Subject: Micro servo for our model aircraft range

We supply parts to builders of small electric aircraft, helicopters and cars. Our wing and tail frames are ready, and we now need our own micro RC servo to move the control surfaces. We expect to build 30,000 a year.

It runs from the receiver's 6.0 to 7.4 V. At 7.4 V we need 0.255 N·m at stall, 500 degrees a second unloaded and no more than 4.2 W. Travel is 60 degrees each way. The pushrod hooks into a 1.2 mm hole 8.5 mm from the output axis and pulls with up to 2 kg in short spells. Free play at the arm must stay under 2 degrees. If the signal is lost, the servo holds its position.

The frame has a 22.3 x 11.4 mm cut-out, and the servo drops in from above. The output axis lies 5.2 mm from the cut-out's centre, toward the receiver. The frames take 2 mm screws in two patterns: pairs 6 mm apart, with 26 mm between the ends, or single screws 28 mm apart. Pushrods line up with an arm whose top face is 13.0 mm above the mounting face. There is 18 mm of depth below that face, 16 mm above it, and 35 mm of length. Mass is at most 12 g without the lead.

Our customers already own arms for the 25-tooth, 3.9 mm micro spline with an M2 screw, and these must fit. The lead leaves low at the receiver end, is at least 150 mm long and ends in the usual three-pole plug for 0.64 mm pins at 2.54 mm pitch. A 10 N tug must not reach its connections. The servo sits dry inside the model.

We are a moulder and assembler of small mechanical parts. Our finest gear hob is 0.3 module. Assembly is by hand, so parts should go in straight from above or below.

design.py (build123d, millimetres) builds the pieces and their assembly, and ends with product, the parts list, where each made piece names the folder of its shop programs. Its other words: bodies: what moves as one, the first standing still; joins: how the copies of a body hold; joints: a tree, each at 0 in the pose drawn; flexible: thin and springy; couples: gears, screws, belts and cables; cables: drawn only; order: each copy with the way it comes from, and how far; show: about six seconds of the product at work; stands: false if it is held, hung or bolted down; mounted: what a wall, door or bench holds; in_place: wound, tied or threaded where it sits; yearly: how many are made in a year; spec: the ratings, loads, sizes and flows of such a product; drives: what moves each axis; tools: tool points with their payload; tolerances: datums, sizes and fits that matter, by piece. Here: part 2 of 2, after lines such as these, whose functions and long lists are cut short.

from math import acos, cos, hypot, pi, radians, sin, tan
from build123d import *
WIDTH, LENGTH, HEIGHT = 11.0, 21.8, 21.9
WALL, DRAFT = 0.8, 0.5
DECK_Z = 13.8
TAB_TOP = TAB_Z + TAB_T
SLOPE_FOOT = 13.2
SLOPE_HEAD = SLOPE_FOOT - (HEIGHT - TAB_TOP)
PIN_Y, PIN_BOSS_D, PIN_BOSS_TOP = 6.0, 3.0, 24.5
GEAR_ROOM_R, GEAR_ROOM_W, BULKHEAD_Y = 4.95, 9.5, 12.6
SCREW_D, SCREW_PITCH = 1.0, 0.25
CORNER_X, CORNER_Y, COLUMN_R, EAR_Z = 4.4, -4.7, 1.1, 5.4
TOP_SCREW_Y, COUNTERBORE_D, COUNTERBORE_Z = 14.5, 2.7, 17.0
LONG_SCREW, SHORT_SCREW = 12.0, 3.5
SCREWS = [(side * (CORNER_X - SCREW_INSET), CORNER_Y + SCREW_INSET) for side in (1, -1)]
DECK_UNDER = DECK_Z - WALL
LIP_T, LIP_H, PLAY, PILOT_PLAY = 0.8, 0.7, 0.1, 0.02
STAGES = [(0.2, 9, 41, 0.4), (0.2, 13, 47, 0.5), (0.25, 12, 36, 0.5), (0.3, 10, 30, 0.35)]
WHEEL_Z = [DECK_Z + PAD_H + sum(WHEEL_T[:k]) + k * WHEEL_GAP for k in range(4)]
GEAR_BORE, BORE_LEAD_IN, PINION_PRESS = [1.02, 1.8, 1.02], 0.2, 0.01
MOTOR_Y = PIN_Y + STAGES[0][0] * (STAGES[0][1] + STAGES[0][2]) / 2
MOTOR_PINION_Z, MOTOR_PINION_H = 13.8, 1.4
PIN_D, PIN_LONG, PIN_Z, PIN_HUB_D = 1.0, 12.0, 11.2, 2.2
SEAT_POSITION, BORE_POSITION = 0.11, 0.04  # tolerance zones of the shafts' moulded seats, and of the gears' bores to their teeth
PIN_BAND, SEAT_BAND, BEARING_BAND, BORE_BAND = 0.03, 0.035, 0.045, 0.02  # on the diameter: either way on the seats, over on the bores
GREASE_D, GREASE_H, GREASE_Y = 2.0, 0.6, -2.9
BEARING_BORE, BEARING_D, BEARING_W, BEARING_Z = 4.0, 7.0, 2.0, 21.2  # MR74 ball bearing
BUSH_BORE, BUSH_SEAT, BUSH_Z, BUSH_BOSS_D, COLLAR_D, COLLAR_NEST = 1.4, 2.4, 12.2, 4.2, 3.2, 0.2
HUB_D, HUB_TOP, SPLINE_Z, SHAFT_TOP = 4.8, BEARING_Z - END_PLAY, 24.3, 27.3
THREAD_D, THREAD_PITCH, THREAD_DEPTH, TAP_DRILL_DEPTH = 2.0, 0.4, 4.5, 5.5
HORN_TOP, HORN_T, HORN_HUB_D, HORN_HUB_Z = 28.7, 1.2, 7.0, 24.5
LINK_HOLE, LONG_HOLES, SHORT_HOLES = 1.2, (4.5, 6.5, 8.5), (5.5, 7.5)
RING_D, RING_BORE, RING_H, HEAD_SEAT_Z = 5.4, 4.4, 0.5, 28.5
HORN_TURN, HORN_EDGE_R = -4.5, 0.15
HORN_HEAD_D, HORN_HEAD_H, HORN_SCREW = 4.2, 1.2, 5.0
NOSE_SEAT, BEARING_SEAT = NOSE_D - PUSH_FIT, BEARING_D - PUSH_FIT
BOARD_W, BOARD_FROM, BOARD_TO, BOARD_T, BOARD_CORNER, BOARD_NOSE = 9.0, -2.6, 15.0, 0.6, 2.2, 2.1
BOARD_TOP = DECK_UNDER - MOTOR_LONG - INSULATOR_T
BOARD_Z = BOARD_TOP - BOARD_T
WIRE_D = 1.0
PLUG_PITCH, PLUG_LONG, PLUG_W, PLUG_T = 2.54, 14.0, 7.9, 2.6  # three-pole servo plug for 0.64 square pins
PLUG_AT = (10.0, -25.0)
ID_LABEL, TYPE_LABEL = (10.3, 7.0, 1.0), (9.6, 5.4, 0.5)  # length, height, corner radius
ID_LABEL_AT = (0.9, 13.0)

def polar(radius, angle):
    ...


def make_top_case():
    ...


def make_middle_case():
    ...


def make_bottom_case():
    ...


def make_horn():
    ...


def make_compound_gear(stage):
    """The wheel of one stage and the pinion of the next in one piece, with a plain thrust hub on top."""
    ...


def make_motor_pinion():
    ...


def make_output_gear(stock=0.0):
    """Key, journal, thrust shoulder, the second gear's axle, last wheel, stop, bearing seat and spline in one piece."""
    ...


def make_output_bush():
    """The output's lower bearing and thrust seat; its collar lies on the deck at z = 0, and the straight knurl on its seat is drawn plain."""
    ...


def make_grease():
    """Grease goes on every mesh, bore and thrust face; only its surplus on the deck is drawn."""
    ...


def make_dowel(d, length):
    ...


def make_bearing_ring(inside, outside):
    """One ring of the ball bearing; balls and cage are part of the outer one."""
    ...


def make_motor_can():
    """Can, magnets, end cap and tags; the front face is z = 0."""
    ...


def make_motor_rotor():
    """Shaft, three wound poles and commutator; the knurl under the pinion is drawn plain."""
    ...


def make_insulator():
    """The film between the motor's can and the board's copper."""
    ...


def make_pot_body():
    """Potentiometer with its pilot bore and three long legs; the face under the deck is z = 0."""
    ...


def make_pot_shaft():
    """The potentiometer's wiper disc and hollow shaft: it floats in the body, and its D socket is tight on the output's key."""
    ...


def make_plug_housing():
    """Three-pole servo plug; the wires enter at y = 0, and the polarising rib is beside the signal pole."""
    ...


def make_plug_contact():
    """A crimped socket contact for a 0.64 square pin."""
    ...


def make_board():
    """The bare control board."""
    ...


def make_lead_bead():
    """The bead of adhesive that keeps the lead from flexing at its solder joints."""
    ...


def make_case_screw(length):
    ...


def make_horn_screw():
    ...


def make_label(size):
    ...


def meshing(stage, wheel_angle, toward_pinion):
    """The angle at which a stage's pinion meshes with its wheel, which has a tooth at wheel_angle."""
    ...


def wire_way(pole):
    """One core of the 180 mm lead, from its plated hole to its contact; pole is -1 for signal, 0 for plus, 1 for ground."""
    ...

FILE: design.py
if __name__ == "__main__":
    third_turn = meshing(3, HORN_TURN, 90)
    second_turn = meshing(2, third_turn, -90)
    first_turn = meshing(1, second_turn, 90)
    rotor_turn = meshing(0, first_turn, 90)
    output = Location((0, 0, 0), HORN_TURN)
    side = Plane((WIDTH / 2, *ID_LABEL_AT), x_dir=(0, 1, 0), z_dir=(1, 0, 0)).location
    slope = Plane((0, (SLOPE_HEAD + SLOPE_FOOT) / 2, (HEIGHT + TAB_TOP) / 2), x_dir=(1, 0, 0), z_dir=(0, 1, 1)).location
    plug = Location((*PLUG_AT, 0), 90)
    long_screw, contact = make_case_screw(LONG_SCREW), make_plug_contact()
    assembly = Compound(children=[
        Location() * make_middle_case(),  # Middle case-1
        Location() * make_top_case(),  # Top case-1
        Location() * make_bottom_case(),  # Bottom case-1
        Location((0, MOTOR_Y, DECK_UNDER)) * make_motor_can(),  # Motor can-1
        Location((0, MOTOR_Y, DECK_UNDER)) * make_motor_rotor(),  # Motor rotor-1
        Location((0, MOTOR_Y, MOTOR_PINION_Z), rotor_turn) * make_motor_pinion(),  # Motor pinion-1
        Location((0, 0, DECK_UNDER)) * make_pot_body(),  # Potentiometer-1
        Location((0, 0, DECK_UNDER), HORN_TURN) * make_pot_shaft(),  # Potentiometer shaft-1
        Location((0, 0, BOARD_Z)) * make_board(),  # Board-1
        Location((0, MOTOR_Y, BOARD_TOP)) * make_insulator(),  # Motor insulator-1
        Location((0, BOARD_FROM, BOARD_TOP)) * make_lead_bead(),  # Lead bead-1
        Location((0, PIN_Y, PIN_Z)) * make_dowel(PIN_D, PIN_LONG),  # Gear pin-1
        Location((0, 0, DECK_Z)) * make_output_bush(),  # Output bush-1
        Location((0, GREASE_Y, DECK_Z)) * make_grease(),  # Gear grease-1
        Location((0, PIN_Y, WHEEL_Z[0]), first_turn) * make_compound_gear(0),  # First gear-1
        Location((0, 0, WHEEL_Z[1]), second_turn) * make_compound_gear(1),  # Second gear-1
        Location((0, PIN_Y, WHEEL_Z[2]), third_turn) * make_compound_gear(2),  # Third gear-1
        output * make_output_gear(),  # Output gear-1
        Location((0, 0, BEARING_Z)) * make_bearing_ring(BEARING_BORE, HUB_D),  # Bearing inner ring-1
        Location((0, 0, BEARING_Z)) * make_bearing_ring(HUB_D + 0.1, BEARING_D),  # Bearing outer ring-1
        output * make_horn(),  # Horn-1
        Location((0, 0, HEAD_SEAT_Z), 45) * make_horn_screw(),  # Horn screw-1
        Location((0, TOP_SCREW_Y, COUNTERBORE_Z), 45) * make_case_screw(SHORT_SCREW),  # Top screw-1
        *[Location((x, y, EAR_Z), (180, 0, 0)) * long_screw for x, y in SCREWS],  # Long screw
        side * make_label(ID_LABEL),  # ID label-1
        slope * make_label(TYPE_LABEL),  # Type label-1
        plug * make_plug_housing(),  # Plug-1
        *[plug * Location((pole * PLUG_PITCH, 0, PLUG_T / 2)) * contact for pole in (-1, 0, 1)],  # Plug contact
    ])

RATIOS = [wheel / pinion for _, pinion, wheel, _ in STAGES]
UP, DOWN = [0, 0, 1], [0, 0, -1]
CASE = {"material": "PA6-GF30", "finish": "black plastic"}
BRASS = {"material": "brass C360", "finish": "brass"}
BRONZE = {"material": "phosphor bronze", "finish": "phosphor bronze"}
STEEL = {"material": "alloy steel 42CrMo4", "finish": "steel"}
MOTOR = "three-pole brushed DC motor 9 x 8 x 10, 7.4 V 0.57 A stall, 14300 rpm, 2.55 mN m, knurled shaft end"
POT = "hollow-shaft servo potentiometer 9 mm, 5 kOhm linear, 210 degrees, floating acetal rotor with a 1.4 D socket"
PLUG = "servo plug, 3-pole 2.54 pitch with polarising rib and crimp contacts, 3 A"
BEARING = "ball bearing MR74, 4 x 7 x 2, greased"


def case_screw(length):
    return {"bought": f"miniature cross pan head tapping screw {SCREW_D} x {length:g}", "material": "steel", "finish": "blackened steel",
            "threads": [{"male": True, "d": SCREW_D, "pitch": -SCREW_PITCH, "from": [0, 0, -max(length - 5, 0)], "to": [0, 0, -length]}]}


def seat(y, z, d, band):
    """The tolerances of a shaft's moulded seat on the centreline."""
    return {"at": [0, y, z], "d": d, "size": [-band, band], "position": SEAT_POSITION}


product = {
    "name": "Micro RC servo",
    "yearly": 30000,
    "pieces": {
        "Middle case": {"folder": "middle_case", **CASE},
        "Top case": {"folder": "top_case", **CASE},
        "Bottom case": {"folder": "bottom_case", **CASE},
        "Horn": {"folder": "horn", "material": "PA6", "finish": "white plastic"},
        "Motor pinion": {"folder": "motor_pinion", **BRASS},
        "First gear": {"folder": "first_gear", **STEEL},
        "Second gear": {"folder": "second_gear", **STEEL},
        "Third gear": {"folder": "third_gear", **STEEL},
        "Output gear": {"folder": "output_gear", **STEEL},
        "Output bush": {"folder": "output_bush", **BRONZE},
        "Motor insulator": {"folder": "motor_insulator", "material": "PET", "finish": "white plastic"},
        "Board": {"folder": "board", "material": "FR4", "finish": "green plastic"},
        "ID label": {"folder": "id_label", "material": "PET", "finish": "white plastic", "flexible": True},
        "Type label": {"folder": "type_label", "material": "PET", "finish": "#4a5568 plastic", "flexible": True},
        "Motor can": {"bought": MOTOR, "material": "steel", "finish": "zinc steel", "grams": 2.0},
        "Motor rotor": {"bought": MOTOR, "material": "steel", "finish": "copper", "grams": 1.0},
        "Potentiometer": {"bought": POT, "material": "PBT-GF30", "finish": "green plastic", "grams": 0.35},
        "Potentiometer shaft": {"bought": POT, "material": "acetal (POM)", "finish": "white plastic", "grams": 0.04},
        "Bearing inner ring": {"bought": BEARING, "material": "bearing steel 100Cr6", "finish": "steel", "grams": 0.08},
        "Bearing outer ring": {"bought": BEARING, "material": "bearing steel 100Cr6", "finish": "steel", "grams": 0.16},
        "Gear pin": {"bought": "hardened dowel pin 1 m6 x 12", "material": "bearing steel 100Cr6", "finish": "steel"},
        "Gear grease": {"bought": "synthetic lithium instrument grease NLGI 1, with anti-wear and rust inhibitors, 40 mg", "material": "grease", "finish": "#e8d9a0 plastic"},
        "Lead bead": {"bought": "neutral-cure silicone adhesive", "material": "silicone", "finish": "white rubber"},
        "Plug": {"bought": PLUG, "material": "PA6", "finish": "black plastic", "grams": 0.25},
        "Plug contact": {"bought": PLUG, "material": "phosphor bronze", "finish": "tin", "grams": 0.05},
        "Horn screw": {"bought": "cross truss head screw M2 x 5 with locking patch", "material": "steel", "finish": "blackened steel",
                       "threads": [{"male": True, "d": THREAD_D, "pitch": THREAD_PITCH, "from": [0, 0, 0], "to": [0, 0, -HORN_SCREW]}]},
        "Top screw": case_screw(SHORT_SCREW),
        "Long screw": case_screw(LONG_SCREW),
    },
    "bodies": {
        "case": ["Middle case-1"],
        "output": ["Output gear-1", "Bearing inner ring-1", "Potentiometer shaft-1", "Horn-1", "Horn screw-1"],
        "third gear": ["Third gear-1"],
        "second gear": ["Second gear-1"],
        "first gear": ["First gear-1"],
        "rotor": ["Motor rotor-1", "Motor pinion-1"],
    },
    # The gear pin is a push fit, shut in between two blind holes. The ball bearing slips on the shaft, so that the top case lifts off the gears.
    # The three screws clamp the cases; the hooks keep the bottom case's motor end from lifting.
    "joins": [
        ["Motor pinion-1", "Motor rotor-1", "press"],
        ["Potentiometer shaft-1", "Output gear-1", "press"],
        ["Output bush-1", "Middle case-1", "press"],
        ["Bearing outer ring-1", "Top case-1", "press"],
        ["Motor can-1", "Middle case-1", "press"],
        ["Potentiometer-1", "Middle case-1", "press"],
        ["Gear grease-1", "Middle case-1", "rests"],
        ["Bottom case-1", "Middle case-1", "snap"],
        ["Motor can-1", "Board-1", "solder"],
        ["Potentiometer-1", "Board-1", "solder"],
        ["Lead bead-1", "Board-1", "glue"],
        ["ID label-1", "Top case-1", "glue"],
        ["ID label-1", "Middle case-1", "glue"],
        ["Type label-1", "Top case-1", "glue"],
    ],
    "joints": [
        {"name": "output", "type": "hinge", "on": "case", "moves": "output", "at": [0, 0, BEARING_Z + BEARING_W / 2], "axis": UP, "range": [-60 - HORN_TURN, 60 - HORN_TURN]},
        {"name": "third gear", "type": "hinge", "on": "case", "moves": "third gear", "at": [0, PIN_Y, WHEEL_Z[2] + 1], "axis": UP},
        {"name": "second gear", "type": "hinge", "on": "case", "moves": "second gear", "at": [0, 0, WHEEL_Z[1] + 1], "axis": UP},
        {"name": "first gear", "type": "hinge", "on": "case", "moves": "first gear", "at": [0, PIN_Y, WHEEL_Z[0] + 1], "axis": UP},
        {"name": "rotor", "type": "hinge", "on": "case", "moves": "rotor", "at": [0, MOTOR_Y, DECK_UNDER], "axis": UP},
    ],
    "couples": [
        {"follows": "third gear", "drive": "output", "ratio": -RATIOS[3], "between": ["Third gear-1", "Output gear-1"]},
        {"follows": "second gear", "drive": "third gear", "ratio": -RATIOS[2], "between": ["Second gear-1", "Third gear-1"]},
        {"follows": "first gear", "drive": "second gear", "ratio": -RATIOS[1], "between": ["First gear-1", "Second gear-1"]},
        {"follows": "rotor", "drive": "first gear", "ratio": -RATIOS[0], "between": ["Motor pinion-1", "First gear-1"]},
    ],
    "drives": [{"joint": "output", "by": ["Motor can-1", "Motor rotor-1"], "rated": 0.17, "peak": 0.255, "speed": 500, "brake": False}],
    # The payload is a linkage's pull in the horn's plane, not a weight on the arm
    "tools": [{"on": "Horn-1", "at": [*polar(LONG_HOLES[-1], radians(HORN_TURN)), HORN_TOP - HORN_T / 2], "payload_kg": 2.0}],
    # Supply: 6.0 to 7.4 V (4.0 to 8.4 V allowed), 0.57 A at stall, from the receiver by the red and black cores; the cores bear 1.4 A.
    # Logic rail: 3.3 V, 10 mA, from the board's regulator, for the controller, the H-bridge's logic and the potentiometer.
    # Motor: the board's 1.8 A H-bridge, through two tags soldered into the board. Potentiometer: the controller's ADC, through its three legs.
    # Command: pulse width or serial bus on the white core. There is no brake, fan, fuse or stop button; without a signal the servo holds its place.
    "cables": [{"d": WIRE_D, "finish": f"{colour} plastic", "through": wire_way(pole)} for pole, colour in ((-1, "white"), (0, "#c0202a"), (1, "black"))],
    "stands": False,
    "mounted": ["Top case-1"],
    "spec": {"grams": 10.0, "volts": 7.4, "watts": 4.2, "loads": [{"joint": "output", "newton_metres": 0.255}]},
    # The seats and bores that set the gears' centres are held closer than the rest
    "tolerances": {
        "Top case": {"datums": [[0, BULKHEAD_Y + WALL / 2, DECK_Z], [0, -GEAR_ROOM_R, DECK_Z + LIP_H / 2]],
                     "features": [seat(0, BEARING_Z + BEARING_W / 2, BEARING_SEAT, BEARING_BAND), seat(PIN_Y, HEIGHT, PIN_D, PIN_BAND)]},
        "Middle case": {"datums": [[0, BULKHEAD_Y + WALL / 2, DECK_Z], [0, PILOT_PLAY - GEAR_ROOM_R, DECK_Z + LIP_H / 2]],
                        "features": [seat(0, DECK_UNDER, BUSH_SEAT, SEAT_BAND), seat(PIN_Y, DECK_UNDER, PIN_D, PIN_BAND), seat(MOTOR_Y, DECK_Z - WALL / 2, NOSE_SEAT, SEAT_BAND)]},
        **{name: {"features": [{"at": [0, 0, 1], "d": d, "size": [0, BORE_BAND], "position": BORE_POSITION}]} for name, d in zip(("First gear", "Second gear", "Third gear"), GEAR_BORE)},
    },
    "order": [
        {"put": ["Middle case-1"]},
        {"put": ["Output bush-1"], "from": UP, "travel": 5},
        {"put": ["Gear pin-1"], "from": UP, "travel": 10},
        {"group": "motor", "steps": [{"put": ["Motor can-1", "Motor rotor-1"]}, {"put": ["Motor pinion-1"], "from": UP, "travel": 4}]},
        {"put": ["@motor"], "from": DOWN, "travel": 14},
        # The potentiometer comes set to the middle of its track
        {"put": ["Potentiometer-1", "Potentiometer shaft-1"], "from": DOWN, "travel": 20},
        {"put": ["Motor insulator-1"], "from": DOWN, "travel": 5},
        # The lead is soldered through the loose board and its bead cured; tags and legs are then soldered on the open underside
        {"group": "board", "steps": [{"put": ["Board-1"]}, {"put": ["Plug-1", "Plug contact-1", "Plug contact-2", "Plug contact-3"], "from": UP, "travel": 5},
                                     {"put": ["Lead bead-1"], "in_place": "poured"}]},
        {"put": ["@board"], "from": DOWN, "travel": 5},
        {"put": ["Bottom case-1"], "from": DOWN, "travel": 10},
        # Pin, bush and pinion are greased, and then the bore, teeth and thrust faces of each gear as it is set
        {"put": ["Gear grease-1"], "from": UP, "travel": 5},
        {"put": ["First gear-1"], "from": UP, "travel": 12},
        {"put": ["Second gear-1"], "from": UP, "travel": 12},
        {"put": ["Third gear-1"], "from": UP, "travel": 12},
        # The output gear is meshed and keyed in the open, its stop toward the lead end; the top case then only slides over shaft and pin
        {"put": ["Output gear-1"], "from": UP, "travel": 15},
        {"group": "top", "steps": [{"put": ["Top case-1"]}, {"put": ["Bearing inner ring-1", "Bearing outer ring-1"], "from": DOWN, "travel": 11}]},
        {"put": ["@top"], "from": UP, "travel": 16},
        {"put": ["Long screw-1", "Long screw-2"], "from": DOWN, "travel": 19},
        {"put": ["Top screw-1"], "from": UP, "travel": 12},
        {"put": ["ID label-1"], "from": [1, 0, 0], "travel": 5},
        {"put": ["Type label-1"], "from": [0, 1, 1], "travel": 8},
        {"put": ["Horn-1"], "from": UP, "travel": 5},
        {"put": ["Horn screw-1"], "from": UP, "travel": 8},
    ],
    "show": [{"move": {"output": 60 - HORN_TURN}, "seconds": 1.5}, {"move": {"output": -60 - HORN_TURN}, "seconds": 2.5}, {"move": {"output": 0}, "seconds": 1.5}],
}
